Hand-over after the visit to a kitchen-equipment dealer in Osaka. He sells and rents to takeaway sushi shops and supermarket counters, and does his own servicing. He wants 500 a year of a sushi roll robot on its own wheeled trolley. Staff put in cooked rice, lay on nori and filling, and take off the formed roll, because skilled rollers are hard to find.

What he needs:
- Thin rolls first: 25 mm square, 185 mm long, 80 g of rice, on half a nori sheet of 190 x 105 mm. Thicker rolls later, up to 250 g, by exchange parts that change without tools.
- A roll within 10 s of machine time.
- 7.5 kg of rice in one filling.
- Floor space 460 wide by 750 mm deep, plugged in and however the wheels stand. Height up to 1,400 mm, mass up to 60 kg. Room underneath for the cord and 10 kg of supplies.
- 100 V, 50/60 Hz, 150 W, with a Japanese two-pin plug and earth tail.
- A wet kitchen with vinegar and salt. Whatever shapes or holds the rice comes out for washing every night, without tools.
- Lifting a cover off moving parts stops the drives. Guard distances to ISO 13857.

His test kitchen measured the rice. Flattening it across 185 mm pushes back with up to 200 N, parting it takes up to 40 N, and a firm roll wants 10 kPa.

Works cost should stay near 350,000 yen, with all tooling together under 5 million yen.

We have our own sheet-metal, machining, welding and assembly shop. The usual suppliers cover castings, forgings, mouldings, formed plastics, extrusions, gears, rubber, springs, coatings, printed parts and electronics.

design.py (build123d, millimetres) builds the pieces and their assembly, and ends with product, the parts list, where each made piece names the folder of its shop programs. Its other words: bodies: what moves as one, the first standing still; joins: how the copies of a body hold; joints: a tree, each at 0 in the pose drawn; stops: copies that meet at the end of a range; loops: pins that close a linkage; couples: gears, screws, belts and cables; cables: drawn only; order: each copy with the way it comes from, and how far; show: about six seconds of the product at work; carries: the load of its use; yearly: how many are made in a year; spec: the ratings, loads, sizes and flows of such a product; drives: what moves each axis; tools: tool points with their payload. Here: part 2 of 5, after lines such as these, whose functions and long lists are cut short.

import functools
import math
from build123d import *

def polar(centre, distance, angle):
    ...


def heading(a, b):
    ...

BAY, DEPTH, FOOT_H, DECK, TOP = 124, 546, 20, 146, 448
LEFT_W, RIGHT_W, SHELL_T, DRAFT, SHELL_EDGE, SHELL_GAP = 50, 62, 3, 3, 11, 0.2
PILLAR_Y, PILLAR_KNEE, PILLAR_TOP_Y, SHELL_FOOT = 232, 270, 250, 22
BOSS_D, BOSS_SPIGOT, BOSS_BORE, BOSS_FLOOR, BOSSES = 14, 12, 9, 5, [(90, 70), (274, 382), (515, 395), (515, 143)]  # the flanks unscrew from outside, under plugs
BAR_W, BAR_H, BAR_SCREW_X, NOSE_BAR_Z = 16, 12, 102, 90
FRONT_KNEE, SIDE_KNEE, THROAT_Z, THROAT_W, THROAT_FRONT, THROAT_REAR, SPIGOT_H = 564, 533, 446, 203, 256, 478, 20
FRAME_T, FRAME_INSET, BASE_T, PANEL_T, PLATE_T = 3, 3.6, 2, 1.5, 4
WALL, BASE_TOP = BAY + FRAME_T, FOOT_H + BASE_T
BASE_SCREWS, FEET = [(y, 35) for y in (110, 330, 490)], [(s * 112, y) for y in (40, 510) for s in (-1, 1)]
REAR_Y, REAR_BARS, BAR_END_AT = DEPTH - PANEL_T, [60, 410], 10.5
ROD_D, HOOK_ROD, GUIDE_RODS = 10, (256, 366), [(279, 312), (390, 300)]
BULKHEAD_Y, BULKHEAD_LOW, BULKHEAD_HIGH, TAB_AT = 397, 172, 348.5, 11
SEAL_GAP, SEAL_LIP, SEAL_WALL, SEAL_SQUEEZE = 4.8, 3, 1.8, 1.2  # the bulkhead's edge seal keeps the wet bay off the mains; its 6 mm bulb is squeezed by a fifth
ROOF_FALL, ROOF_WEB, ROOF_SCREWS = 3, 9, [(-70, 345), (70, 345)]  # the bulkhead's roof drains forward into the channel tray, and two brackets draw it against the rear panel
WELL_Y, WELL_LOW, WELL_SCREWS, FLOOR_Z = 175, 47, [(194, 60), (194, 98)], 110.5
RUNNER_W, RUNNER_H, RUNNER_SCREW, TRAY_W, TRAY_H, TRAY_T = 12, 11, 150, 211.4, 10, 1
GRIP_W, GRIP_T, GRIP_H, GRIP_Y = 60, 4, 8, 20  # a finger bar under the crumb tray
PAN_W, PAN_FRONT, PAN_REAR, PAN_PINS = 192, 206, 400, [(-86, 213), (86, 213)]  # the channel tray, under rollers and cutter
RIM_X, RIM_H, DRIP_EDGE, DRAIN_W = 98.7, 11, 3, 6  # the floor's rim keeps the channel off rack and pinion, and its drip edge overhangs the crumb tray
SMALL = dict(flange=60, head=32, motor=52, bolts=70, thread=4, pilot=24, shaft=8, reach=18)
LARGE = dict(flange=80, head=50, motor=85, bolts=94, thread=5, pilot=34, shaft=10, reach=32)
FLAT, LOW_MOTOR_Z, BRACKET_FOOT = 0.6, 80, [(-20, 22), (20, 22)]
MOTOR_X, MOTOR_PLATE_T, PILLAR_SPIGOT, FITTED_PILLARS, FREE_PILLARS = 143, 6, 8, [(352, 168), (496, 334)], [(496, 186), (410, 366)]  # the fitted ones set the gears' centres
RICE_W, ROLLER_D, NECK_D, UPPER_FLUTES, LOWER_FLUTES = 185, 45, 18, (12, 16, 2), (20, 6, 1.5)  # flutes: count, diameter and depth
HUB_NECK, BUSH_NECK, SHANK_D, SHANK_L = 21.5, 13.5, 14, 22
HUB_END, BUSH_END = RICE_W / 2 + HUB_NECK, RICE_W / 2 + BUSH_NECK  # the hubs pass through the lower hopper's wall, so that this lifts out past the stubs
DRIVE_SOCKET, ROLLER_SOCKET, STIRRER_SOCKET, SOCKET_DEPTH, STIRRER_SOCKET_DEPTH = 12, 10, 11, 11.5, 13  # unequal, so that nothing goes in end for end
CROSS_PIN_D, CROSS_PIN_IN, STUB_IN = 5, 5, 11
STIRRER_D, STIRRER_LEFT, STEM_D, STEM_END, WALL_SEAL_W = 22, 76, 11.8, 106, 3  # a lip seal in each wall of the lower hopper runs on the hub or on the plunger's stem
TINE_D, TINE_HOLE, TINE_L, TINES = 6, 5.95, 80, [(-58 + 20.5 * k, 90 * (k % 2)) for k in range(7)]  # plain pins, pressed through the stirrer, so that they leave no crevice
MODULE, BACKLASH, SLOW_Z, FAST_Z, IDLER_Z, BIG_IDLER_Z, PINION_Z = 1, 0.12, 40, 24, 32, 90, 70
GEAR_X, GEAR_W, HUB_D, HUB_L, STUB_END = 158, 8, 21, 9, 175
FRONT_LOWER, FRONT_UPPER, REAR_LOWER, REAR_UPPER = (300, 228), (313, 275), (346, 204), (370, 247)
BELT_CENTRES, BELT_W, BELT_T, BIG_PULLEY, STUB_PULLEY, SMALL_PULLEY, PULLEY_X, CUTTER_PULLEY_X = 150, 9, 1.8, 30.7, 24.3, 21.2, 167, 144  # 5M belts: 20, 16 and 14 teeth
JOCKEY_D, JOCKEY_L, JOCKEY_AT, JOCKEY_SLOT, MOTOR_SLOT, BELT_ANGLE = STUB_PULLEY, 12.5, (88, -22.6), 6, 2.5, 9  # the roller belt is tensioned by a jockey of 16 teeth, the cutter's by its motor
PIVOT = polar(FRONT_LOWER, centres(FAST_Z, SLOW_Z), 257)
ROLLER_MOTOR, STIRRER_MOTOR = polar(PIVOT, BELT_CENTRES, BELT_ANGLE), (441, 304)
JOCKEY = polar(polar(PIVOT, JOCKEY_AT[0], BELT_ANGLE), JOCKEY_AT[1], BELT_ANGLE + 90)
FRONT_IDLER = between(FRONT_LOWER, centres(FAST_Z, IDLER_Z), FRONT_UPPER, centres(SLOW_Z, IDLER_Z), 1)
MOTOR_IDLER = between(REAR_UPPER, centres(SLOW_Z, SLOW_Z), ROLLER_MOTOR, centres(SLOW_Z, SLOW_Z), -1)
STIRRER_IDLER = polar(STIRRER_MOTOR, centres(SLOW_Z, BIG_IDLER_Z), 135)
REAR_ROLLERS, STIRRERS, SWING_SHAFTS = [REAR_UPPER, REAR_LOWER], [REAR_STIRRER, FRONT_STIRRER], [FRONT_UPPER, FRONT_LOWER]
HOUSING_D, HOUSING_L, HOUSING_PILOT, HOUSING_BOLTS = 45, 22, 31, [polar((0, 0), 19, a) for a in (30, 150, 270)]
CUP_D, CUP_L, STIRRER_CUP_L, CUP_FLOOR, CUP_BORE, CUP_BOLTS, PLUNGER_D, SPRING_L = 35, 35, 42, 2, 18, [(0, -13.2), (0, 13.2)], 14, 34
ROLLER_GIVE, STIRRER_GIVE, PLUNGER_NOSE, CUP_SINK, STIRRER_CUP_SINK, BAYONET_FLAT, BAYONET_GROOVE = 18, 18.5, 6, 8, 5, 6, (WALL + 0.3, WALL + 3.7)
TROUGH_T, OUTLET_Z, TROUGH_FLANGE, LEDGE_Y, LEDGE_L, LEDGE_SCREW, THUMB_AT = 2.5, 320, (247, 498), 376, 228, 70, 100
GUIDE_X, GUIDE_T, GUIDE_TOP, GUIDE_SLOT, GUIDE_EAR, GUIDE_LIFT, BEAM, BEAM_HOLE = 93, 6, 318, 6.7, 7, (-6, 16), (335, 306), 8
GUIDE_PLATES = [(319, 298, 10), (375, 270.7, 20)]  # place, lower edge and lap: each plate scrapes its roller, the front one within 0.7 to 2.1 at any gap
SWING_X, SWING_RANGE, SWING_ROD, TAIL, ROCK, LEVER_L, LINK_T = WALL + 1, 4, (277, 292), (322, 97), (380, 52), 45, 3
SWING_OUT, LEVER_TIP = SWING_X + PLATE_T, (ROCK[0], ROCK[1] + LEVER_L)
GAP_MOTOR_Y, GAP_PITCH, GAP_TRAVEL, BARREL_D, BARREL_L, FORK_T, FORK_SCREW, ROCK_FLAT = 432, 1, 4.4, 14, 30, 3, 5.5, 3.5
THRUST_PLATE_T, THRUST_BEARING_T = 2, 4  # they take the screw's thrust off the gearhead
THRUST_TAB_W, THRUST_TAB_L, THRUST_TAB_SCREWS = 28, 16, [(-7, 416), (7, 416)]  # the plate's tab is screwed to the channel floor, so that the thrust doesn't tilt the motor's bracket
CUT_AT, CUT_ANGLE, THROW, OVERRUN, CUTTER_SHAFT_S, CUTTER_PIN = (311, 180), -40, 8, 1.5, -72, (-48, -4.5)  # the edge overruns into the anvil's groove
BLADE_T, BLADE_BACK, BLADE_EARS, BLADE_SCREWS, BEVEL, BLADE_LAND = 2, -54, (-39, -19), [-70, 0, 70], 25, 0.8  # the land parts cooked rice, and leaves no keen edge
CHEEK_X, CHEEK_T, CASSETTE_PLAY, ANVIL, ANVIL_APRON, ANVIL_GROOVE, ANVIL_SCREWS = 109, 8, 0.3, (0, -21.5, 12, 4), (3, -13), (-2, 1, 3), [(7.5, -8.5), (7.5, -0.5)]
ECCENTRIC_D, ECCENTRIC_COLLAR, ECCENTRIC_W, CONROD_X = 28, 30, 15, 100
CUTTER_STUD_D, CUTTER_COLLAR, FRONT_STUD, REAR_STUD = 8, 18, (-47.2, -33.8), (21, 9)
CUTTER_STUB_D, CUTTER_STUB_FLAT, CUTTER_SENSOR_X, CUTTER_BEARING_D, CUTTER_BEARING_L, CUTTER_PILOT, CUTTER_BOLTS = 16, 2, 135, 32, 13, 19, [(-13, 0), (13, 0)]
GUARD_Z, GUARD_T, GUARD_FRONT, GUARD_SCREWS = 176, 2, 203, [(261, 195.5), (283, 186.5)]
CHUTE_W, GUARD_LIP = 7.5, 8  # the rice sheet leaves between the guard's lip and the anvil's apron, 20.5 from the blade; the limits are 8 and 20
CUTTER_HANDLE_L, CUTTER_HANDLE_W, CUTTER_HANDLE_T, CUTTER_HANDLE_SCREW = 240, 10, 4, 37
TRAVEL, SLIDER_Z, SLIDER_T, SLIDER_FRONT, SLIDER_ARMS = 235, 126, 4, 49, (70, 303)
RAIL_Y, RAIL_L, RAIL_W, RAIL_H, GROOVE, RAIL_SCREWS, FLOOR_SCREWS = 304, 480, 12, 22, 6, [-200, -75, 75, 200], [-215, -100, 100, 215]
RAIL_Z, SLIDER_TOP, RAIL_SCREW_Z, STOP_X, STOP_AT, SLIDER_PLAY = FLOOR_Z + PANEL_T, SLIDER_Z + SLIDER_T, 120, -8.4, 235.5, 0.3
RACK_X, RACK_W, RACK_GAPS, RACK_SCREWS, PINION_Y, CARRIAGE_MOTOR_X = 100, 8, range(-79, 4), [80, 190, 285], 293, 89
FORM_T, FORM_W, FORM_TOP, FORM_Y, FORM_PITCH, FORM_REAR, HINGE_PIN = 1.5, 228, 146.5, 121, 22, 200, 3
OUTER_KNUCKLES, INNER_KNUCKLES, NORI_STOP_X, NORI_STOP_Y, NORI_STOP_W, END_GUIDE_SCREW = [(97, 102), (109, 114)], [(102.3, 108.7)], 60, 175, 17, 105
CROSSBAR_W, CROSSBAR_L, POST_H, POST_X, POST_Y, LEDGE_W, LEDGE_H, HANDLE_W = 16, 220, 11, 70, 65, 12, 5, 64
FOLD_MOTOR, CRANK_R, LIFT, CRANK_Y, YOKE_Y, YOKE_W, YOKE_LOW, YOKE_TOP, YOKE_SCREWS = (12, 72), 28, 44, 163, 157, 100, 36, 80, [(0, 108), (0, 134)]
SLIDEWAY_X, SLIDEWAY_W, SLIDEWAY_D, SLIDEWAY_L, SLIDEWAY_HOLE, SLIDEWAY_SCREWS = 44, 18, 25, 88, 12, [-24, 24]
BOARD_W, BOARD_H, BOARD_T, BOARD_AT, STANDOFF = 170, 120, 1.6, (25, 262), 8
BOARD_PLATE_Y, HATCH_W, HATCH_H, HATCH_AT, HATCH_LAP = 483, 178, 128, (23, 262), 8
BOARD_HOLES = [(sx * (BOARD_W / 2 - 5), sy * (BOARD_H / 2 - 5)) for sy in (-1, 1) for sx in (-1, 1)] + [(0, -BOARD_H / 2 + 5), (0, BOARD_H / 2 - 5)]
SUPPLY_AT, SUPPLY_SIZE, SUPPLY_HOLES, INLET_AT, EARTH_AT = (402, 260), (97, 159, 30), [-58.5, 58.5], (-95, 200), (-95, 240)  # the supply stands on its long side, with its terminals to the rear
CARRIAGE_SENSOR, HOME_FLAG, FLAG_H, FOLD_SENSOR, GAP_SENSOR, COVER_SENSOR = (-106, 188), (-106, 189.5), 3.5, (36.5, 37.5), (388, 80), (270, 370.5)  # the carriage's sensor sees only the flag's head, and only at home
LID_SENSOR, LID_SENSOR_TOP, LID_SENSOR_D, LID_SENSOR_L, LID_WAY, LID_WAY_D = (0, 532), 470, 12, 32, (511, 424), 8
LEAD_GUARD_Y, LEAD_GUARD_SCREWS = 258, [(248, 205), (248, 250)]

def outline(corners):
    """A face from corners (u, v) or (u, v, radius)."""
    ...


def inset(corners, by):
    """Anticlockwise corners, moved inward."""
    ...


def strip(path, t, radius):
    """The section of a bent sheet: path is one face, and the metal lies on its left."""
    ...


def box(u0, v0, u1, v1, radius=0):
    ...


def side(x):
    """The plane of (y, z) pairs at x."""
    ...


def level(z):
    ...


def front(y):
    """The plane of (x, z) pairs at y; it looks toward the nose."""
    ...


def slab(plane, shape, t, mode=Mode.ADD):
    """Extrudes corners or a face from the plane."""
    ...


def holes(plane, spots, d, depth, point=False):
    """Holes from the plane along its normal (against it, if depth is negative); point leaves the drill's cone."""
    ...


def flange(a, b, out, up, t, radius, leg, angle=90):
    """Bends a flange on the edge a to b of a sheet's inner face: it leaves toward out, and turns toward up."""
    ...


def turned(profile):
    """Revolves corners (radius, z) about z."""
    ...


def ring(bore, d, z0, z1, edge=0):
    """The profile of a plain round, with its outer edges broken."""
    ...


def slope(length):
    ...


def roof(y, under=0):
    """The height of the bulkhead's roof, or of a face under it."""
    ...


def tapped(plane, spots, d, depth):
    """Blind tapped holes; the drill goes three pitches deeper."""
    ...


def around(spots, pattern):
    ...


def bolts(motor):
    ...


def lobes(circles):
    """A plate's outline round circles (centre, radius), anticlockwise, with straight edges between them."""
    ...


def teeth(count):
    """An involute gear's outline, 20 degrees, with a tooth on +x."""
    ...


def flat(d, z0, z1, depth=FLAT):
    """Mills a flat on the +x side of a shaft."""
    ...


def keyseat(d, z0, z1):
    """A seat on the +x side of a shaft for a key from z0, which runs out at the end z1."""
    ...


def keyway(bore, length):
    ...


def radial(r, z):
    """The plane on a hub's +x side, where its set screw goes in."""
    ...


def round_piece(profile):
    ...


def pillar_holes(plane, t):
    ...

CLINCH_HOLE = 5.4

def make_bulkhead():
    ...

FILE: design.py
def make_edge_seal():
    """One length, up the bulkhead's front, round its roof and down again; its bulb presses on the frames and the rear panel."""
    x, y, lip = BAY + SEAL_SQUEEZE, BULKHEAD_Y - SEAL_WALL, SEAL_GAP + SEAL_LIP
    with BuildPart() as seal:
        slab(side(-x), strip([*[(v, roof(v, -SEAL_WALL)) for v in (DEPTH + 5, y)], (y, BULKHEAD_LOW + 4)], PANEL_T + 2 * SEAL_WALL, 0.3), 2 * x)
        slab(level(BULKHEAD_LOW), box(-x, y - 10, x, REAR_Y + SEAL_SQUEEZE, 3), TOP, Mode.INTERSECT)
        slab(level(BULKHEAD_LOW), box(lip - BAY, y - 10, BAY - lip, REAR_Y - lip, 3), TOP, Mode.SUBTRACT)
        add(make_bulkhead(), mode=Mode.SUBTRACT)
    return seal.part


def make_board_plate():
    """Spot welded between the bulkhead's floor and roof."""
    y, low = BOARD_PLATE_Y, BULKHEAD_LOW + PANEL_T
    with BuildPart() as plate:
        slab(side(BOARD_AT[0] - BOARD_W / 2 - 4), strip([(y + 14, roof(y + 14, PANEL_T)), (y, roof(y, PANEL_T)), (y, low), (y + 14, low)], PANEL_T, PANEL_T), BOARD_W + 8)
        holes(front(y), around([BOARD_AT], BOARD_HOLES), 4.2, -PANEL_T)
    return plate.part


SLIDEWAY_Z = YOKE_LOW + SLIDEWAY_L / 2
SLIDEWAY_SPOTS = [(s * (SLIDEWAY_X + SLIDEWAY_HOLE), SLIDEWAY_Z + z) for s in (-1, 1) for z in SLIDEWAY_SCREWS]


def make_well_wall():
    x, back, apron = BAY - 2 * PLATE_T, WELL_Y + PLATE_T, TRAY_W / 2 - 2
    with BuildPart() as wall:
        slab(front(back), [(-x, FLOOR_Z - 0.5), (-x, WELL_LOW), (-apron, WELL_LOW, 3), (-apron, BASE_TOP + 1, 3), (apron, BASE_TOP + 1, 3), (apron, WELL_LOW, 3), (x, WELL_LOW), (x, FLOOR_Z - 0.5)], PLATE_T)
        for s in (-1, 1):
            flange((s * x, back, WELL_LOW), (s * x, back, FLOOR_Z - 4), (s, 0, 0), (0, 1, 0), PLATE_T, PLATE_T, 18)
        holes(side(-BAY), WELL_SCREWS, 4, 2 * BAY)
        holes(front(back), [FOLD_MOTOR], SMALL["pilot"] + 0.2, PLATE_T)
        holes(front(back), around([FOLD_MOTOR], bolts(SMALL)), 4.5, PLATE_T)
        holes(front(back), SLIDEWAY_SPOTS, 4, PLATE_T)
        holes(front(back), [FOLD_SENSOR], 5, PLATE_T)
    return wall.part


FLOOR_SPOTS = [(s * (BAY - RAIL_W / 2), RAIL_Y + y) for s in (-1, 1) for y in FLOOR_SCREWS[1:]]


def make_channel_floor():
    """The rails and the thrust plate's screws are bedded on it in silicone, so that it drains only over its drip edge."""
    with BuildPart() as floor:
        slab(level(FLOOR_Z), box(0.3 - BAY, WELL_Y, BAY - 0.3, REAR_Y - 1, 2), PANEL_T)
        slab(level(FLOOR_Z), box(-RACK_X, WELL_Y - DRIP_EDGE, RACK_X, WELL_Y + DRIP_EDGE, 2), PANEL_T)
        for s in (-1, 1):
            slab(level(FLOOR_Z), box(s * (SLIDEWAY_X - 0.5), WELL_Y - DRIP_EDGE, s * (SLIDEWAY_X + SLIDEWAY_W + 0.5), WELL_Y), PANEL_T, Mode.SUBTRACT)
        holes(level(FLOOR_Z), FLOOR_SPOTS, 3.4, PANEL_T)
        holes(level(FLOOR_Z), [CARRIAGE_SENSOR], 5.5, PANEL_T)
        holes(level(FLOOR_Z), PAN_PINS, 4.1, PANEL_T)
        holes(level(FLOOR_Z), THRUST_TAB_SCREWS, 4.8, PANEL_T)
        slab(level(FLOOR_Z), box(RIM_X + 0.6, PINION_Y - 21, RACK_X + RACK_W + 1.5, PINION_Y + 21, 2), PANEL_T, Mode.SUBTRACT)
    return floor.part


def make_floor_rim():
    """Seal welded to the floor, between the channel and the rack and across the back to the left rail."""
    y = REAR_Y - 1.5
    with BuildPart() as rim:
        slab(level(0), strip([(RIM_X, WELL_Y), (RIM_X, y), (RAIL_W + 0.2 - BAY, y)], PANEL_T, PANEL_T), RIM_H)
    return rim.part


REAR_SCREWS = [(s * BAR_SCREW_X, z) for z in REAR_BARS for s in (-1, 1)]
HATCH_SCREWS = around([HATCH_AT], [(sx * (HATCH_W / 2 - 2 * HATCH_LAP), sz * (HATCH_H / 2 + HATCH_LAP)) for sz in (-1, 1) for sx in (-1, 1)])


def vents(plane, middle, rows):
    extrude([plane * lobes([((middle + u - 22, z), 2), ((middle + u + 22, z), 2)]) for u in (-60, 0, 60) for z in rows], PANEL_T, dir=plane.z_dir, mode=Mode.SUBTRACT)


def make_rear_panel():
    x, plane = BAY - 0.5, front(DEPTH)
    with BuildPart() as panel:
        slab(side(-x), strip([(DEPTH, SHELL_FOOT), (DEPTH, THROAT_Z), (TROUGH_FLANGE[1] + 1, THROAT_Z)], PANEL_T, PANEL_T), 2 * x)
        holes(plane, REAR_SCREWS + ROOF_SCREWS, 4.5, PANEL_T)
        holes(plane, HATCH_SCREWS, CLINCH_HOLE, PANEL_T)
        slab(plane, Pos(*HATCH_AT) * outline(box(-HATCH_W / 2, -HATCH_H / 2, HATCH_W / 2, HATCH_H / 2, 3)), PANEL_T, Mode.SUBTRACT)
        holes(plane, [EARTH_AT], 4, PANEL_T)
        holes(level(THROAT_Z), [LID_SENSOR], LID_SENSOR_D + 0.2, -PANEL_T)
        slab(plane, around([INLET_AT], [(-14, -16), (14, -16), (14, 16), (-14, 16)]), PANEL_T, Mode.SUBTRACT)
        vents(plane, 0, (80, 90, 100))
    return panel.part


def make_rear_hatch():
    """It opens on the controller's sockets, and carries no lead."""
    plane, x, z = front(DEPTH + PANEL_T), HATCH_W / 2 + HATCH_LAP, HATCH_H / 2 + HATCH_LAP + 6
    with BuildPart() as hatch:
        slab(plane, Pos(*HATCH_AT) * outline(box(-x, -z, x, z, 4)), PANEL_T)
        holes(plane, HATCH_SCREWS, 4.5, PANEL_T)
        vents(plane, HATCH_AT[0], [HATCH_AT[1] + s * v for s in (-1, 1) for v in (48, 57)])
    return hatch.part


def make_lead_guard():
    """A wall between the gears and the mains leads that rise to the switch."""
    x, y, top = WALL + 2 * PANEL_T, LEAD_GUARD_Y, 262
    with BuildPart() as guard:
        slab(front(y + PANEL_T), [(x, 135, 3), (BAY + RIGHT_W - 7, 135, 3), (BAY + RIGHT_W - 7, top, 3), (x, top)], PANEL_T)
        flange((x, y, 194), (x, y, top), (-1, 0, 0), (0, -1, 0), PANEL_T, PANEL_T, 15)
        holes(side(WALL), LEAD_GUARD_SCREWS, 4.5, PANEL_T)
    return guard.part


def make_cross_bar():
    """Its face y = 0 takes the nose cover or the rear panel."""
    with BuildPart() as bar:
        slab(side(-BAY), box(0, -BAR_H / 2, BAR_W, BAR_H / 2), 2 * BAY)
        for s in (-1, 1):
            tapped(side(s * BAY), [(BAR_END_AT, 0)], 4, -s * 9)
        tapped(front(0), [(s * BAR_SCREW_X, 0) for s in (-1, 1)], 4, -9)
    return bar.part


def make_hopper_ledge():
    with BuildPart() as ledge:
        slab(front(LEDGE_L / 2), box(-BAR_W, -BAR_H / 2, 0, BAR_H / 2), LEDGE_L)
        tapped(side(0), [(s * LEDGE_SCREW, 0) for s in (-1, 1)], 4, -9)
        holes(level(-BAR_H / 2), [(-BAR_W / 2, s * THUMB_AT) for s in (-1, 1)], 4, BAR_H)
    return ledge.part


def tie_rod(half):
    with BuildPart() as rod:
        turned(ring(0, ROD_D, -half, half))
        for s in (-1, 1):
            tapped(level(s * half), [(0, 0)], 4, -s * 9)
    return rod.part


def make_tie_rod():
    return tie_rod(BAY)


def make_swing_rod():
    return tie_rod(SWING_X)


def make_motor_bracket():
    axis = (0, LOW_MOTOR_Z - BASE_TOP)
    with BuildPart() as bracket:
        slab(side(-33), strip([(-PLATE_T, axis[1] + 30), (-PLATE_T, 0), (32, 0)], PLATE_T, PLATE_T), 66)
        holes(front(0), [axis], SMALL["pilot"] + 0.2, PLATE_T)
        holes(front(0), around([axis], bolts(SMALL)), 4.5, PLATE_T)
        holes(level(0), BRACKET_FOOT, 4, PLATE_T)
    return bracket.part


def make_motor_plate():
    """Its arm reaches under the rear lower housing, and bears the pivot axle next to the belt."""
    plane, t, motors, root = side(MOTOR_X), MOTOR_PLATE_T, [ROLLER_MOTOR, STIRRER_MOTOR], FITTED_PILLARS[0]
    with BuildPart() as plate:
        slab(plane, [(root[0], root[1] - 16), (440, root[1] - 16, 10), (505, 176, 8), (505, 347, 8), (420, 376, 10), (386, 372, 8), (386, 335, 8), (394, 327, 8), (394, 222, 8), (root[0], 198)], t)
        slab(plane, lobes([(PIVOT, 9.2), (root, 16)]), t)
        holes(plane, [REAR_LOWER], HOUSING_D + 3, t)
        holes(plane, motors, LARGE["pilot"] + 0.2, t)
        holes(plane, around(motors, bolts(LARGE)), 5.5, t)
        holes(plane, [MOTOR_IDLER, STIRRER_IDLER], 5, t)
        holes(plane, [PIVOT], 12, t)
        pillar_holes(plane, t)
        slab(plane, lobes([(polar(JOCKEY, s * JOCKEY_SLOT, BELT_ANGLE + 90), 2.75) for s in (-1, 1)]), t, Mode.SUBTRACT)
    return plate.part


def pillar_profile():
    """Tapped M5 right through."""
    r, z0, z1 = PILLAR_SPIGOT / 2 - 0.01, BAY + 0.5, MOTOR_X + MOTOR_PLATE_T - 0.5
    return [(2.5, z0), (r - 0.3, z0), (r, z0 + 0.3), (r, WALL), (7, WALL), (7, MOTOR_X), (r, MOTOR_X), (r, z1 - 0.3), (r - 0.3, z1), (2.5, z1)]


def make_motor_pillar():
    return round_piece(pillar_profile())


def boss_profile(width):
    skin, end = width - SHELL_T - FRAME_T, width - FRAME_T
    return [(2.25, 0), (BOSS_D / 2, 0), (BOSS_D / 2, skin), (BOSS_SPIGOT / 2, skin), (BOSS_SPIGOT / 2, end), (BOSS_BORE / 2, end), (BOSS_BORE / 2, BOSS_FLOOR), (2.25, BOSS_FLOOR)]


def make_left_boss():
    return round_piece(boss_profile(LEFT_W))


def make_right_boss():
    return round_piece(boss_profile(RIGHT_W))


def make_tray_runner():
    with BuildPart() as runner:
        slab(level(0), box(-RUNNER_W / 2, -2, RUNNER_W / 2, WELL_Y - 2), RUNNER_H)
        holes(level(0), [(0, FEET[0][1]), (0, RUNNER_SCREW)], 4, RUNNER_H)
    return runner.part


def make_crumb_tray():
    t, x, y0, y1 = TRAY_T, TRAY_W / 2 - 2 * TRAY_T, 2 * TRAY_T - SHELL_T, WELL_Y - 2 * TRAY_T
    with BuildPart() as tray:
        slab(level(0), box(-x, y0, x, y1), t)
        for s, y in ((-1, y0), (1, y1)):
            flange((s * x, y0 + t, t), (s * x, y1 - t, t), (s, 0, 0), (0, 0, 1), t, t, TRAY_H - 2 * t)
            flange((t - x, y, t), (x - t, y, t), (0, s, 0), (0, 0, 1), t, t, TRAY_H - 2 * t)
    return tray.part


def make_tray_grip():
    with BuildPart() as grip:
        slab(side(-GRIP_W / 2), box(0, -GRIP_H, GRIP_T, 0), GRIP_W)
    return grip.part


def make_channel_tray():
    """It lifts off two pins between the slider's arms; its front is open, for the wings' arms to pass."""
    t, x, y = TRAY_T, PAN_W / 2 - 2 * TRAY_T, PAN_REAR - 2 * TRAY_T
    with BuildPart() as tray:
        slab(level(0), box(-x, PAN_FRONT, x, y), t)
        for s in (-1, 1):
            flange((s * x, PAN_FRONT, t), (s * x, y - t, t), (s, 0, 0), (0, 0, 1), t, t, TRAY_H - 2 * t)
        flange((t - x, y, t), (x - t, y, t), (0, 1, 0), (0, 0, 1), t, t, TRAY_H - 2 * t)
        holes(level(0), PAN_PINS, 4.5, t)
    return tray.part


# ---- Rice feed
def trough_body(wall=0, top=THROAT_Z):
    """The room inside the lower hopper, with a pocket round each stirrer; wall makes it the outside."""
    low, half = OUTLET_Z - 12, THROAT_W / 2 + wall
    section = [(THROAT_FRONT - slope(10), THROAT_Z + 10), (THROAT_FRONT + slope(26), THROAT_Z - 26, 15), (295, 372, 20), (296, 350, 25), (336, low - 10), (361, low - 10), (386, 346, 30), (388, 358, 6), (THROAT_REAR - slope(86), 360, 43), (THROAT_REAR + slope(10), THROAT_Z + 10)]
    with BuildPart() as body:
        slab(side(-BAY), inset(section, -wall), 2 * BAY)
        slab(front(DEPTH), [(s * (half + slope(z - THROAT_Z)), z) for s, z in ((-1, low), (1, low), (1, top), (-1, top))], DEPTH, Mode.INTERSECT)
        sides = body.faces().sort_by(Axis.X)
        fillet([e for face in (sides[0], sides[-1]) for e in face.edges() if low + 0.1 < e.center().Z < top - 0.1], 5 + wall)
    return body.part


THUMB_SPOTS = [(s * (BAY - BAR_W / 2), LEDGE_Y + v * THUMB_AT) for s in (-1, 1) for v in (-1, 1)]
HUB_SEAL, STEM_SEAL = [(d, round(d) + 2 * WALL_SEAL_W) for d in (NECK_D, STEM_D)]  # shaft and hole


def make_lower_hopper():
    with BuildPart() as trough:
        add(trough_body(TROUGH_T))
        slab(level(THROAT_Z), box(0.5 - BAY, TROUGH_FLANGE[0], BAY - 0.5, TROUGH_FLANGE[1]), -TROUGH_T)
        add(trough_body(0, THROAT_Z + 1), mode=Mode.SUBTRACT)
        split(bisect_by=level(OUTLET_Z))
        holes(side(0), STIRRERS, HUB_SEAL[1], HUB_END)
        holes(side(0), STIRRERS, STEM_SEAL[1], -HUB_END)
        holes(level(THROAT_Z), THUMB_SPOTS, 5, -TROUGH_T)
    return trough.part


def socket(z, way, d, depth):
    """Corners of a socket in an end face, from its floor outward."""
    return [(0, z - way * depth), (d / 2, z - way * depth), (d / 2, z)]


def neck_profile(bore, length):
    """A roller's end piece; its shank, below z = 0, is pressed into the roller."""
    r = SHANK_D / 2 + 0.04
    return [(0, -SHANK_L), (r - 0.5, -SHANK_L), (r, 1 - SHANK_L), (r, 0), (NECK_D / 2, 0), (NECK_D / 2, length - 0.5), (NECK_D / 2 - 0.5, length), *socket(length, 1, bore, SOCKET_DEPTH)[::-1]]


SHANK_HOLE, STIRRER_END = (SHANK_D, SHANK_L + 0.5), HUB_END - HUB_NECK
ROLLER = [*socket(-RICE_W / 2, -1, *SHANK_HOLE), (ROLLER_D / 2, -RICE_W / 2)]
ROLLER += [(r, -z) for r, z in ROLLER[::-1]]
STIRRER = [*socket(-STIRRER_LEFT, -1, STIRRER_SOCKET, STIRRER_SOCKET_DEPTH), *ring(0, STIRRER_D, -STIRRER_LEFT, STIRRER_END, 1)[1:3], (STIRRER_D / 2, STIRRER_END), *socket(STIRRER_END, 1, *SHANK_HOLE)[::-1]]


def flute_centres(count, d, depth):
    return [polar((0, 0), ROLLER_D / 2 + d / 2 - depth, 360 * k / count) for k in range(count)]


def roller(flutes):
    with BuildPart() as piece:
        turned(ROLLER)
        holes(level(-RICE_W / 2), flute_centres(*flutes), flutes[1], RICE_W)
    return piece.part


def make_upper_roller():
    return roller(UPPER_FLUTES)


def make_lower_roller():
    return roller(LOWER_FLUTES)


def make_drive_hub():
    """Its shank is knurled, and its slot takes the stub's cross pin."""
    with BuildPart() as hub:
        turned(neck_profile(DRIVE_SOCKET, HUB_NECK))
        slab(level(HUB_NECK), box(-NECK_D, -SLOT_W / 2, NECK_D, SLOT_W / 2), -SLOT_DEPTH, Mode.SUBTRACT)
    return hub.part


def make_roller_bush():
    return round_piece(neck_profile(ROLLER_SOCKET, BUSH_NECK))


def make_stirrer():
    with BuildPart() as stirrer:
        turned(STIRRER)
        for z, turn in TINES:
            holes(Plane(Rot(0, 0, turn) * radial(STIRRER_D, z).location), [(0, 0)], TINE_HOLE, -2 * STIRRER_D)
    return stirrer.part


GUIDE_LEG = [(291, 305, 3), (298, 294, 3), (328.5, 284, 10), (328.5, 263.5, 8), (299, 258, 3), (297, 249, 3), (312, 238, 6), (312, 200, 4),
             (330, 200, 4), (336, 216, 4), (363, 217, 3), (364, 229, 3), (357, 240, 6), (357, 261, 5), (384, 265, 3)]


def make_guide_cheek():
    """It hooks on the front rod and lies on the rear one. Its leg reaches between the four necks, and closes the end of the room between the rollers at any gap."""
    (hook_y, hook_z), (rest_y, rest_z) = GUIDE_RODS
    seat = rest_z + ROD_D / 2
    with BuildPart() as cheek:
        slab(side(0), [(hook_y - 11, seat, 2), *GUIDE_LEG, (GUIDE_LEG[-1][0], seat), (rest_y + 4, seat, 1), (rest_y + 4, GUIDE_TOP, 3), (293, GUIDE_TOP), (290, 324, 3), (hook_y - 11, 324, 6)], GUIDE_T)
        slab(side(0), lobes([((hook_y, hook_z - 0.1), ROD_D / 2 + 0.1), ((hook_y - GUIDE_LIFT[0], hook_z - GUIDE_LIFT[1]), ROD_D / 2 + 0.6)]), GUIDE_T, Mode.SUBTRACT)
        for y, _, lap in GUIDE_PLATES:
            slab(side(0), box(y - GUIDE_SLOT / 2, GUIDE_TOP - lap, y + GUIDE_SLOT / 2, GUIDE_TOP), GUIDE_T, Mode.SUBTRACT)
        holes(side(0), [BEAM], BEAM_HOLE, GUIDE_T)
    return cheek.part


BEAM_WINDOW = ring(0, BEAM_HOLE + 0.08, 0, GUIDE_T, 0.2)


def make_beam_window():
    """Flush with the cheek, so that no rice lodges in the beam."""
    return round_piece(BEAM_WINDOW)


def guide_plate(low, lap):
    """Its notches drop into the cheeks' slots and hold the cheeks together, so that the guide comes apart without tools."""
    notch = GUIDE_X - 0.1
    with BuildPart() as plate:
        slab(front(GUIDE_T / 2), box(-notch - GUIDE_SLOT - GUIDE_EAR, low, notch + GUIDE_SLOT + GUIDE_EAR, GUIDE_TOP, 3), GUIDE_T)
        for s in (-1, 1):
            slab(front(GUIDE_T / 2), box(s * notch, low, s * (notch + GUIDE_SLOT), GUIDE_TOP - lap), GUIDE_T, Mode.SUBTRACT)
    return plate.part


def make_guide_front():
    return guide_plate(*GUIDE_PLATES[0][1:])


def make_guide_back():
    return guide_plate(*GUIDE_PLATES[1][1:])


# ---- Drive stubs and plungers; z is the distance from the bay's middle
HOUSING_SEAT = 27.99  # M7, for 6001 bearings
HOUSING = [(14.5, -3), (15.2, -3), (15.5, -2.7), (HOUSING_PILOT / 2, 0), (HOUSING_D / 2, 0), (HOUSING_D / 2, HOUSING_L - 0.5), (HOUSING_D / 2 - 0.5, HOUSING_L), (11.5, HOUSING_L), (11.5, 20), (HOUSING_SEAT / 2, 20), (HOUSING_SEAT / 2, -2.5)]
CUPS = {"Plunger cup": (CUP_BORE, CUP_L, CUP_SINK), "Stirrer cup": (PLUNGER_D + 0.1, STIRRER_CUP_L, STIRRER_CUP_SINK)}
STUBS = {"Drive stub": (HUB_END, WALL), "Swing stub": (HUB_END, SWING_OUT)}
SLOT_W, SLOT_DEPTH, STUB_KEY, BEARING_SEAT = CROSS_PIN_D + 0.2, 8, 160, 12.01  # m5, for 6001 bearings
CIRCLIP_GROOVE, CIRCLIP_GROOVE_W, CIRCLIP_LAND_D, CIRCLIP_LAND, STUB_TAPER = 11.5, 1.1, 11.9, 1, 1.7  # for a DIN 471 circlip 12 x 1


def make_bearing_housing():
    """For a 15 x 28 x 7 lip seal and two 6001 bearings."""
    with BuildPart() as housing:
        turned(HOUSING)
        holes(level(0), HOUSING_BOLTS, 3.4, HOUSING_L)
    return housing.part


def stub_profile(end, plate):
    """The relief behind its nose lets the roller tilt. It keeps the seat's size past the circlip, and tapers to the overhung gear's."""
    nose, tip, neck, seat = DRIVE_SOCKET / 2 - 0.07, end - STUB_IN, end + 0.05, plate + 20
    groove, land, wall = CIRCLIP_GROOVE / 2, CIRCLIP_LAND_D / 2, seat + CIRCLIP_GROOVE_W
    return [(0, tip), (nose - 1, tip), (nose, tip + 1), (nose, tip + 3), (5.2, tip + 3), (5.2, neck), (7, neck), (7.5, neck + 1), (7.5, plate + 4), (BEARING_SEAT / 2, plate + 4), (BEARING_SEAT / 2, seat - 0.4), (land, seat),
            (groove, seat), (groove, wall), (land, wall), (land, wall + CIRCLIP_LAND), (4.99, wall + CIRCLIP_LAND + STUB_TAPER), (4.99, STUB_END - 0.5), (4.5, STUB_END), (0, STUB_END)]


def drive_stub(end, plate):
    with BuildPart() as stub:
        turned(stub_profile(end, plate))
        holes(radial(NECK_D / 2, end - CROSS_PIN_IN), [(0, 0)], CROSS_PIN_D, -NECK_D)
        keyseat(10, STUB_KEY, STUB_END)
    return stub.part


def make_drive_stub():
    return drive_stub(*STUBS["Drive stub"])


def make_swing_stub():
    return drive_stub(*STUBS["Swing stub"])


def cup_profile(bore, length):
    return [(bore / 2 + 0.4, 0), (CUP_D / 2, 0), (CUP_D / 2, length - 0.5), (CUP_D / 2 - 0.5, length), (0, length), (0, length - CUP_FLOOR), (bore / 2, length - CUP_FLOOR), (bore / 2, 0.4)]


def cup(bore, length, sink):
    with BuildPart() as piece:
        turned(cup_profile(bore, length))
        holes(level(0), CUP_BOLTS, 3.4, length)
        holes(level(length), CUP_BOLTS, 6, -sink)
    return piece.part

def make_plunger_cup():
    return cup(*CUPS["Plunger cup"])


def make_stirrer_cup():
    return cup(*CUPS["Stirrer cup"])


def spring_seat(plate, cup_length):
    return plate + cup_length - CUP_FLOOR - SPRING_L


def plunger_profile(plate):
    """It gives 7 more than the stub's nose is long: the roller is pushed left off its stub, tilted on the short land, and drawn out."""
    end, land, r, collar, rear, seat = BUSH_END + 0.05, ROLLER_SOCKET / 2 - 0.15, PLUNGER_D / 2, CUP_BORE / 2 - 0.05, plate + CUP_L - CUP_FLOOR - ROLLER_GIVE, spring_seat(plate, CUP_L)
    tip = end - PLUNGER_NOSE
    return [(0, tip), (land - 1, tip), (land, tip + 1), (land, tip + 3.5), (land - 0.8, tip + 3.5), (land - 0.8, end), (r, end), (r, plate + 0.5), (collar, plate + 0.5), (collar, rear - 0.5), (collar - 0.5, rear),
            (5.25, rear), (5.25, seat), (0, seat)]


def stirrer_plunger_profile():
    """It gives, and the stirrer tilts up on its head."""
    tip, head, neck, r, (g0, g1) = STIRRER_LEFT - STIRRER_SOCKET_DEPTH + 0.05, STIRRER_SOCKET / 2 - 0.15, 3, PLUNGER_D / 2, BAYONET_GROOVE
    rear, seat, floor = WALL + STIRRER_CUP_L - CUP_FLOOR - STIRRER_GIVE, spring_seat(WALL, STIRRER_CUP_L), BAYONET_FLAT - 0.1
    return [(0, tip), (neck, tip), (head, tip + 4.5), (head, tip + 7), (neck, tip + 7), (neck, tip + 18.5), (STEM_D / 2, tip + 18.5), (STEM_D / 2, STEM_END), (r, STEM_END + 2),
            (r, g0), (floor, g0), (floor, g1), (r, g1), (r, rear - 0.5), (r - 0.5, rear), (5.25, rear), (5.25, seat), (0, seat)]


PLUNGERS = {"Roller plunger": plunger_profile(WALL), "Stirrer plunger": stirrer_plunger_profile(), "Swing plunger": plunger_profile(SWING_OUT)}


def make_roller_plunger():
    return round_piece(PLUNGERS["Roller plunger"])


BAYONET_FLATS = (STEM_END - 4, BAYONET_GROOVE[0] + 1), (BAYONET_GROOVE[1] - 1, WALL + STIRRER_CUP_L - STIRRER_GIVE + 2)


def make_stirrer_plunger():
    """A bayonet in the frame's D hole: its groove stops it there, and half a turn lets it out for washing."""
    (z0, z1), (z2, z3) = BAYONET_FLATS
    with BuildPart() as plunger:
        turned(PLUNGERS["Stirrer plunger"])
        flat(PLUNGER_D, z0, z1, PLUNGER_D / 2 - BAYONET_FLAT)
        slab(level(z2), box(-PLUNGER_D, -PLUNGER_D, -BAYONET_FLAT, PLUNGER_D), z3 - z2, Mode.SUBTRACT)
    return plunger.part


def make_swing_plunger():
    return round_piece(PLUNGERS["Swing plunger"])


def make_plunger_spring():
    """1 mm wire, 11 working coils, 44 free: it presses with 11 to 31 N."""
    return round_piece(ring(8, 10, 0, SPRING_L))


# ---- Gears
def gear_blank(count, bore, hub=0, length=0):
    tip = MODULE * (count / 2 + 1)
    boss = [(hub / 2, GEAR_W), (hub / 2, GEAR_W + length - 0.5), (hub / 2 - 0.5, GEAR_W + length)] if hub else []
    return [(bore / 2, 0), (tip, 0), (tip, GEAR_W), *boss, (bore / 2, GEAR_W + length)]


GEARS = {"Slow gear": (SLOW_Z, 10, HUB_D, HUB_L), "Fast gear": (FAST_Z, 10, HUB_D, HUB_L), "Carriage pinion": (PINION_Z, 8, HUB_D, 7.5), "Pivot gear": (SLOW_Z, 10, 15.98, 13),
         "Roller idler": (IDLER_Z, 8, 0, 0), "Motor idler": (SLOW_Z, 8, 0, 0), "Stirrer idler": (BIG_IDLER_Z, 8, 0, 0)}


def gear(name):
    count, bore, hub, length = GEARS[name]
    with BuildPart() as wheel:
        slab(level(0), teeth(count), GEAR_W)
        if hub:
            turned([(0, GEAR_W), *gear_blank(count, bore, hub, length)[3:-1], (0, GEAR_W + length)])
        holes(level(0), [(0, 0)], bore, GEAR_W + length)
        if hub == HUB_D:
            keyway(bore, GEAR_W + length)
            holes(radial(hub / 2, GEAR_W + length / 2), [(0, 0)], 4, -hub / 2)
        elif hub:
            flat(hub, GEAR_W + 2, GEAR_W + length)
    return wheel.part


def make_slow_gear():
    return gear("Slow gear")


def make_fast_gear():
    return gear("Fast gear")


def make_carriage_pinion():
    return gear("Carriage pinion")


def make_pivot_gear():
    return gear("Pivot gear")


def make_roller_idler():
    return gear("Roller idler")


def make_motor_idler():
    return gear("Motor idler")


def make_stirrer_idler():
    return gear("Stirrer idler")


IDLER_END = GEAR_X + GEAR_W + 0.4


def stud_profile(plate):
    return [(2.6, plate), (5, plate), (5, GEAR_X - 0.2), (3.96, GEAR_X - 0.2), (3.96, IDLER_END - 0.3), (3.66, IDLER_END), (2.6, IDLER_END)]


STUDS = {"Frame stud": stud_profile(WALL), "Swing stud": stud_profile(SWING_OUT), "Plate stud": stud_profile(MOTOR_X + MOTOR_PLATE_T)}


def make_frame_stud():
    return round_piece(STUDS["Frame stud"])


def make_swing_stud():
    return round_piece(STUDS["Swing stud"])


def make_plate_stud():
    return round_piece(STUDS["Plate stud"])


# ---- Gap arm
def swing_plate(way):
    plane, t = side(SWING_X if way > 0 else -SWING_OUT), PLATE_T
    with BuildPart() as plate:
        slab(plane, lobes([(PIVOT, 14), (FRONT_LOWER, 24.5), (FRONT_UPPER, 24.5), (SWING_ROD, 9)]), t)
        slab(plane, lobes([(TAIL, 9), (PIVOT, 13)]), t)
        holes(plane, [PIVOT], 12, t)
        holes(plane, [TAIL], 6, t)
        holes(plane, [SWING_ROD], 4.5, t)
        if way > 0:
            holes(plane, SWING_SHAFTS, HOUSING_PILOT + 0.2, t)
            holes(plane, around(SWING_SHAFTS, HOUSING_BOLTS), 3, t)
            holes(plane, [FRONT_IDLER], 5, t)
        else:
            holes(plane, SWING_SHAFTS, PLUNGER_D + 0.5, t)
            holes(plane, around(SWING_SHAFTS, CUP_BOLTS), 3, t)
    return plate.part


def make_left_swing_plate():
    return swing_plate(-1)


def make_right_swing_plate():
    return swing_plate(1)


PIVOT_ROOT = [(0, BAY + 0.2), (4.5, BAY + 0.2), (4.97, BAY + 0.7), (4.97, SWING_X), (5.7, SWING_X), (5.99, SWING_X + 0.5), (5.99, SWING_OUT), (8, SWING_OUT)]
PIVOT_CLIP = GEAR_X + GEAR_W + GEARS["Pivot gear"][3] + 0.2
PIVOT_PIN = [*PIVOT_ROOT, (8, SWING_OUT + 2.5), (7.5, SWING_OUT + 3), (0, SWING_OUT + 3)]
AXLE_BUSH_X, AXLE_BUSH_L = MOTOR_X - 0.2, 15
PIVOT_AXLE = [*PIVOT_ROOT, (8, AXLE_BUSH_X - 0.3), (4.97, AXLE_BUSH_X - 0.3), (4.97, PIVOT_CLIP), (4, PIVOT_CLIP), (4, PIVOT_CLIP + 1.05), (4.97, PIVOT_CLIP + 1.05), (4.97, PIVOT_CLIP + 2.2), (4.6, PIVOT_CLIP + 2.6), (0, PIVOT_CLIP + 2.6)]
BUSH = [(5, BAY), (6.7, BAY), (7.02, BAY + 0.5), (7.02, WALL), (9, WALL), (9, SWING_X - 0.1), (5, SWING_X - 0.1)]
GAP_PIN = [(0, SWING_X), (2.7, SWING_X), (3.03, SWING_X + 0.5), (3.03, SWING_OUT), (3.97, SWING_OUT), (3.97, SWING_OUT + 3.6), (6, SWING_OUT + 3.6), (6, SWING_OUT + 5.2), (5.6, SWING_OUT + 5.6), (0, SWING_OUT + 5.6)]
BARREL = [(0, -BARREL_L / 2 - 5), (3.6, -BARREL_L / 2 - 5), (3.97, -BARREL_L / 2 - 4.6), (3.97, -BARREL_L / 2), (BARREL_D / 2, -BARREL_L / 2)]
BARREL += [(r, -z) for r, z in BARREL[::-1]]
COUPLING_AT, COUPLING_L, COUPLING_BORE = PLATE_T + THRUST_PLATE_T + THRUST_BEARING_T, 20, 9
COUPLING = [(4, 0), *ring(0, 16, 0, COUPLING_L, 0.5)[1:-1], (3, COUPLING_L), (3, COUPLING_BORE), (4, COUPLING_BORE)]
ROCK_D, ROCK_END, ROCK_END_FLATS, ROCK_FORK_FLAT = 14, SWING_OUT - 0.1, [(-SWING_X - 8, -SWING_X), (SWING_X, SWING_X + 8)], (-20, 20)
ROCK_SHAFT = [(0, -ROCK_END), (4.67, -ROCK_END), (4.97, 0.3 - ROCK_END), (4.97, 0.3 - BAY), (ROCK_D / 2, 0.3 - BAY)]
ROCK_SHAFT += [(r, -z) for r, z in ROCK_SHAFT[::-1]]


def make_pivot_pin():
    return round_piece(PIVOT_PIN)


def make_pivot_axle():
    return round_piece(PIVOT_AXLE)


def make_flanged_bush():
    return round_piece(BUSH)


def make_gap_pin():
    return round_piece(GAP_PIN)


def make_gap_link():
    length = math.dist(TAIL, LEVER_TIP)
    with BuildPart() as link:
        slab(level(0), lobes([((0, 0), 8), ((length, 0), 8)]), LINK_T)
        holes(level(0), [(0, 0), (length, 0)], 8, LINK_T)
    return link.part


def make_rock_lever():
    """Along +x, square to the flats of its hole."""
    with BuildPart() as lever:
        slab(level(0), lobes([((0, 0), 11), ((LEVER_L, 0), 8)]), PLATE_T)
        slab(level(0), Face(Wire.make_circle(5.03)) & outline(box(-ROCK_FLAT - 0.05, -6, ROCK_FLAT + 0.05, 6)), PLATE_T, Mode.SUBTRACT)
        holes(level(0), [(LEVER_L, 0)], 6, PLATE_T)
    return lever.part


def make_rock_shaft():
    with BuildPart() as shaft:
        turned(ROCK_SHAFT)
        for z0, z1 in [*ROCK_END_FLATS, ROCK_FORK_FLAT]:
            flat(ROCK_D, z0, z1, ROCK_D / 2 - ROCK_FLAT)
        for z0, z1 in ROCK_END_FLATS:
            slab(level(z0), box(-ROCK_D, -ROCK_D, -ROCK_FLAT, ROCK_D), z1 - z0, Mode.SUBTRACT)
        for s in (-1, 1):
            tapped(level(s * ROCK_END), [(0, 0)], 4, -s * 9)
            holes(radial(ROCK_FLAT, s * FORK_SCREW), [(0, 0)], 4, -ROCK_D)
    return shaft.part


def make_gap_fork():
    x, top, nut = BARREL_L / 2 + 0.2 + FORK_T, 35, LOW_MOTOR_Z - ROCK[1] - ROCK_FLAT
    with BuildPart() as fork:
        slab(front(9), strip([(-x, top), (-x, 0), (x, 0), (x, top)], FORK_T, FORK_T), 18)
        slab(side(-x), lobes([((0, nut - 2), 4.05), ((0, top + 5), 4.05)]), 2 * x, Mode.SUBTRACT)
        holes(level(0), [(s * FORK_SCREW, 0) for s in (-1, 1)], 4.5, FORK_T)
    return fork.part


def make_barrel_nut():
    with BuildPart() as nut:
        turned(BARREL)
        holes(radial(BARREL_D / 2, 0), [(0, 0)], 6, -BARREL_D)
    return nut.part


def make_thrust_plate():
    """Its tab is bent forward between two reliefs, and lies under the channel floor."""
    half, t, x, top = SMALL["flange"] / 2, THRUST_PLATE_T, THRUST_TAB_W / 2, FLOOR_Z - LOW_MOTOR_Z
    root = top - 2 * t
    with BuildPart() as plate:
        slab(level(0), box(-half, -half, half, half, 4), t)
        slab(level(0), box(-x - 2 * t, root, x + 2 * t, top), t, Mode.SUBTRACT)
        holes(level(0), [(s * (x + t), root) for s in (-1, 1)], 2 * t, t)
        flange((-x, root, t), (x, root, t), (0, 1, 0), (0, 0, 1), t, t, THRUST_TAB_L)
        holes(level(0), [(0, 0)], SMALL["shaft"] + 1, t)
        holes(level(0), bolts(SMALL), 4.5, t)
        holes(front(top), [(u, GAP_MOTOR_Y - PLATE_T - y) for u, y in THRUST_TAB_SCREWS], CLINCH_HOLE, t)
    return plate.part


def make_screw_coupling():
    with BuildPart() as coupling:
        turned(COUPLING)
        holes(radial(8, COUPLING_BORE / 2), [(0, 0)], 4, -8)
    return coupling.part


# ---- Cutter: pieces in (s, n), with z across the bay
# The cassette lies with its forks on four studs, and lifts out by its handle for washing once the front cover is off
CHEEK_OUT, BLADE_TIP = CHEEK_X + CHEEK_T, OVERRUN - 2 * THROW
EAR_END, BAR_END, BAR_FLAT, CUTTER_SHAFT_END, STUB_FACE = CHEEK_OUT - 0.5, CONROD_X + 6.6, -BLADE_T / 2 - CUTTER_PIN[1], BAY - 1.5, CHEEK_OUT + 0.5
CUTTER_BAR = [(0, -BAR_END), (3.6, -BAR_END), (3.97, 0.4 - BAR_END), (3.97, -CONROD_X - 4.95), (3, -CONROD_X - 4.95), (3, -CONROD_X - 4.2), (3.97, -CONROD_X - 4.2), (3.97, -CONROD_X), (5, -CONROD_X)]
CUTTER_BAR += [(r, -z) for r, z in CUTTER_BAR[::-1]]
ECCENTRIC_X, ECCENTRIC_SCREW, ECCENTRIC_AT = CHEEK_X - 0.2 - ECCENTRIC_W, 3.6, (CUTTER_SHAFT_S - THROW, 0)
ECCENTRIC_STEP = CONROD_X + PLATE_T + 0.4 - ECCENTRIC_X
ECCENTRIC = [*ring(0, ECCENTRIC_D - 0.1, 0, ECCENTRIC_STEP, 0.5)[:3], (ECCENTRIC_D / 2 - 0.05, ECCENTRIC_STEP), *ring(0, ECCENTRIC_COLLAR, ECCENTRIC_STEP, ECCENTRIC_W)[1:]]
CONROD_L = math.dist(ECCENTRIC_AT, CUTTER_PIN)


def make_blade():
    """Flat in x and y, with its edge along y at x = 0."""
    back, (ear0, ear1), w = BLADE_BACK - BLADE_TIP, [s - BLADE_TIP for s in BLADE_EARS], RICE_W / 2 + 2
    half = [(0, w), (ear1, w, 1), (ear1, EAR_END, 1), (ear0, EAR_END, 1), (ear0, w - 1, 2), (back, w - 1, 2)]
    run = (BLADE_T - BLADE_LAND) / math.tan(math.radians(BEVEL))
    with BuildPart() as blade:
        slab(level(0), half + [(p[0], -p[1], *p[2:]) for p in half[::-1]], BLADE_T)
        slab(front(BAY), [(0, BLADE_LAND), (0, BLADE_T), (-run, BLADE_T)], 2 * BAY, Mode.SUBTRACT)
        holes(level(0), [(CUTTER_PIN[0] - BLADE_TIP, y) for y in BLADE_SCREWS], 4.5, BLADE_T)
    return blade.part


def make_cutter_bar():
    with BuildPart() as bar:
        turned(CUTTER_BAR)
        flat(10, 5 - CONROD_X, CONROD_X - 5, 5 - BAR_FLAT)
        holes(radial(BAR_FLAT, 0), [(0, z) for z in BLADE_SCREWS], 4, -10)
    return bar.part


def in_stroke(spot):
    """A point (y, z) as (s, n)."""
    return polar((0, 0), math.dist(CUT_AT, spot), heading(CUT_AT, spot) - CUT_ANGLE)


BLADE_SLOT = lobes([((s, 0), BLADE_T / 2 + 0.1) for s in (BLADE_EARS[0] - 1, BLADE_EARS[1] + 2 * THROW + 1)])


def make_cutter_cheek():
    """The same on both sides; its slot and its forks are open right through."""
    (s0, n0), (s1, n1), r, back = FRONT_STUD, REAR_STUD, CUTTER_STUD_D / 2 + 0.1, CUTTER_SHAFT_S - 10
    with BuildPart() as cheek:
        slab(level(0), [(back, 10, 9), (back, -8, 9), (s0 - 8, -28, 8), (s0 - 8, n0 - 8, 7.5), (s0 + 8, n0 - 8, 1), (s0 + 8, -27, 1), (-20, -19, 10), (9, -15, 4), (s1 + 6, n1 - 8, 1), (s1 + 6, n1 + 8, 1), (5, n1 + 8, 10), (-10, 10, 10)], CHEEK_T)
        for s, n in (FRONT_STUD, REAR_STUD):
            slab(level(0), lobes([((s + 0.1, n), r), ((s + 9, n), r)]), CHEEK_T, Mode.SUBTRACT)
        slab(level(0), BLADE_SLOT, CHEEK_T, Mode.SUBTRACT)
        holes(level(0), [(CUTTER_SHAFT_S, 0)], 8, CHEEK_T)
        holes(level(0), ANVIL_SCREWS + [in_stroke(spot) for spot in GUARD_SCREWS], 4.2, CHEEK_T)
    return cheek.part


def make_cutter_anvil():
    n0, n1, deep = ANVIL_GROOVE
    with BuildPart() as anvil:
        slab(level(-CHEEK_X), box(*ANVIL), 2 * CHEEK_X)
        slab(level(-CHEEK_X), box(0, n0, deep, n1), 2 * CHEEK_X, Mode.SUBTRACT)
        slab(level(-CHEEK_X), box(ANVIL_APRON[0], ANVIL[1], ANVIL[2], ANVIL_APRON[1]), 2 * CHEEK_X, Mode.SUBTRACT)
        for s in (-1, 1):
            tapped(level(s * CHEEK_X), ANVIL_SCREWS, 4, -s * 10)
    return anvil.part


CUTTER_HANDLE_SCREWS = [(s * CUTTER_HANDLE_SCREW, GUARD_FRONT + CUTTER_HANDLE_W / 2) for s in (-1, 1)]


def make_finger_guard():
    """It closes the underside from the front cover to the rice sheet, where its lip is folded back to lie along the anvil's apron."""
    t, x, top, y0, way = GUARD_T, CHEEK_X - 2 * GUARD_T, GUARD_Z + GUARD_T, 252, math.radians(CUT_ANGLE)
    y1 = round(CUT_AT[0] - (CHUTE_W + 2 * t + (GUARD_Z - t - CUT_AT[1]) * math.sin(way)) / math.cos(way), 1)
    with BuildPart() as guard:
        slab(level(GUARD_Z), [(-x, GUARD_FRONT, 3), (x, GUARD_FRONT, 3), (x, y1), (-x, y1)], t)
        flange((-x, y1, GUARD_Z), (x, y1, GUARD_Z), (0, 1, 0), (0, 0, -1), t, t, GUARD_LIP, 90 - CUT_ANGLE)
        for s in (-1, 1):
            flange((s * x, y0, top), (s * x, y1 - t, top), (s, 0, 0), (0, 0, 1), t, t, 2)
            slab(side(s * (CHEEK_X - t / 2) - t / 2), [(y0, top + 2 * t), (y1 + 4, top + 2 * t), (y1 + 4, 190, 3), (268, 202, 4), (y0, 202, 4)], t)
        holes(side(-CHEEK_X), GUARD_SCREWS, CLINCH_HOLE, 2 * CHEEK_X)
        holes(level(GUARD_Z), CUTTER_HANDLE_SCREWS, 3, t)
    return guard.part


def make_cutter_handle():
    with BuildPart() as bar:
        slab(side(-CUTTER_HANDLE_L / 2), box(GUARD_FRONT, 0, GUARD_FRONT + CUTTER_HANDLE_W, CUTTER_HANDLE_T), CUTTER_HANDLE_L)
        holes(level(0), CUTTER_HANDLE_SCREWS, 3.4, CUTTER_HANDLE_T)
    return bar.part


CUTTER_STUD = [(0, CHEEK_X), (3.5, CHEEK_X), (CUTTER_STUD_D / 2, CHEEK_X + 0.5), (CUTTER_STUD_D / 2, CHEEK_OUT + CASSETTE_PLAY), (CUTTER_COLLAR / 2, CHEEK_OUT + CASSETTE_PLAY), (CUTTER_COLLAR / 2, BAY), (0, BAY)]


def make_cutter_stud():
    with BuildPart() as stud:
        turned(CUTTER_STUD)
        tapped(level(BAY), [(0, 0)], 4, -9)
    return stud.part


CUTTER_SHAFT_D, CUTTER_SHAFT_TONGUE = 7.96, (-CUTTER_SHAFT_END - 4, -STUB_FACE + 0.3)
CUTTER_FLATS = [(s * (ECCENTRIC_X + ECCENTRIC_SCREW) - 4, s * (ECCENTRIC_X + ECCENTRIC_SCREW) + 4) for s in (-1, 1)]


def make_cutter_shaft():
    """The flat on its left end slides into the stub's slot, in one position only."""
    z0, z1 = CUTTER_SHAFT_TONGUE
    with BuildPart() as shaft:
        turned(ring(0, CUTTER_SHAFT_D, -CUTTER_SHAFT_END, CHEEK_OUT))
        slab(level(z0), box(-8, CUTTER_STUB_FLAT, 8, 8), z1 - z0, Mode.SUBTRACT)
        for z0, z1 in CUTTER_FLATS:
            flat(8, z0, z1)
    return shaft.part


STUB_STEP, CUTTER_STUB_END, STUB_SLOT_DEPTH = WALL + CUTTER_BEARING_L - 1, CUTTER_PULLEY_X + 12, 5.5
CUTTER_STUB = [*ring(0, CUTTER_STUB_D - 0.1, STUB_FACE, STUB_STEP - 0.1, 0.3)[:-1], (CUTTER_SHAFT_D / 2, STUB_STEP - 0.1), *ring(0, CUTTER_SHAFT_D, 0, CUTTER_STUB_END, 0.4)[3:]]
STUB_SLOT, STUB_FLAG, STUB_FLAG_DEPTH = (-CUTTER_STUB_FLAT - 0.15, CUTTER_SHAFT_D / 2 + 0.15), (CUTTER_SENSOR_X - 5, CUTTER_SENSOR_X + 4), 3
CUTTER_BEARING = [(CUTTER_STUB_D / 2, BAY), (CUTTER_PILOT / 2 - 0.3, BAY), (CUTTER_PILOT / 2, BAY + 0.3), (CUTTER_PILOT / 2, WALL), (CUTTER_BEARING_D / 2, WALL), (CUTTER_BEARING_D / 2, WALL + CUTTER_BEARING_L),
                  (9, WALL + CUTTER_BEARING_L), (9, CUTTER_PULLEY_X - 0.2), (4, CUTTER_PULLEY_X - 0.2), (4, STUB_STEP), (CUTTER_STUB_D / 2, STUB_STEP)]


def make_cutter_stub():
    """At home its deep flat faces the sensor, and its slot lies along the cassette's way out."""
    with BuildPart() as stub:
        turned(CUTTER_STUB)
        slab(level(STUB_FACE), Rot(0, 0, -CUT_ANGLE) * outline(box(STUB_SLOT[0], -CUTTER_STUB_D, STUB_SLOT[1], CUTTER_STUB_D)), STUB_SLOT_DEPTH, Mode.SUBTRACT)
        flat(CUTTER_STUB_D, *STUB_FLAG, STUB_FLAG_DEPTH)
        flat(8, CUTTER_PULLEY_X + 1, CUTTER_STUB_END)
    return stub.part


def make_cutter_bearing():
    """Of acetal, so that the home sensor in it sees no metal but the stub."""
    with BuildPart() as housing:
        turned(CUTTER_BEARING)
        holes(level(WALL), [(v, u) for u, v in CUTTER_BOLTS], 3.4, CUTTER_BEARING_L)
        holes(radial(CUTTER_BEARING_D / 2, CUTTER_SENSOR_X), [(0, 0)], 5, -CUTTER_BEARING_D / 2)
    return housing.part


def make_eccentric():
    """Its collar keeps the conrod, and with it the blade, in the middle."""
    with BuildPart() as eccentric:
        turned(ECCENTRIC)
        holes(level(0), [(-THROW, 0)], 8, ECCENTRIC_W)
        holes(radial(ECCENTRIC_D / 2, ECCENTRIC_SCREW), [(0, 0)], 4, -ECCENTRIC_D / 2 - THROW)
    return eccentric.part


def make_conrod():
    with BuildPart() as rod:
        slab(level(0), lobes([((0, 0), ECCENTRIC_D / 2 + 4), ((CONROD_L, 0), 7)]), PLATE_T)
        holes(level(0), [(0, 0)], ECCENTRIC_D, PLATE_T)
        holes(level(0), [(CONROD_L, 0)], 8, PLATE_T)
    return rod.part


# ---- Carriage
RAIL_GROOVE = (SLIDER_Z - 0.1 - RAIL_Z, SLIDER_TOP + 0.1 - RAIL_Z)
POSTS = [(s * POST_X, FORM_Y - POST_Y) for s in (-1, 1)]
HANDLE_SCREWS = [(s * (HANDLE_W / 2 - 5), POSTS[0][1]) for s in (-1, 1)]
UNIT_SCREWS = [(s * END_GUIDE_SCREW, FORM_Y) for s in (-1, 1)]
RACK_SPOTS = [(RACK_X + RACK_W / 2, y) for y in RACK_SCREWS]
RACK_ENDS = [PINION_Y + k * math.pi * MODULE for k in (RACK_GAPS[0], RACK_GAPS[-1])]
POST = ring(4.5, 8, 0, POST_H, 0.3)


def make_rail():
    """Its face x = 0 lies on the frame."""
    with BuildPart() as rail:
        slab(front(RAIL_L / 2), box(-RAIL_W, 0, 0, RAIL_H), RAIL_L)
        slab(front(RAIL_L / 2), box(-RAIL_W, RAIL_GROOVE[0], GROOVE - RAIL_W, RAIL_GROOVE[1]), RAIL_L, Mode.SUBTRACT)
        holes(side(0), [(y, RAIL_SCREW_Z - RAIL_Z) for y in RAIL_SCREWS], 4, -RAIL_W)
        tapped(level(0), [(-RAIL_W / 2, y) for y in FLOOR_SCREWS], 3, 7.5)
        holes(level(0), [(STOP_X, s * STOP_AT) for s in (-1, 1)], 3, RAIL_H)
    return rail.part
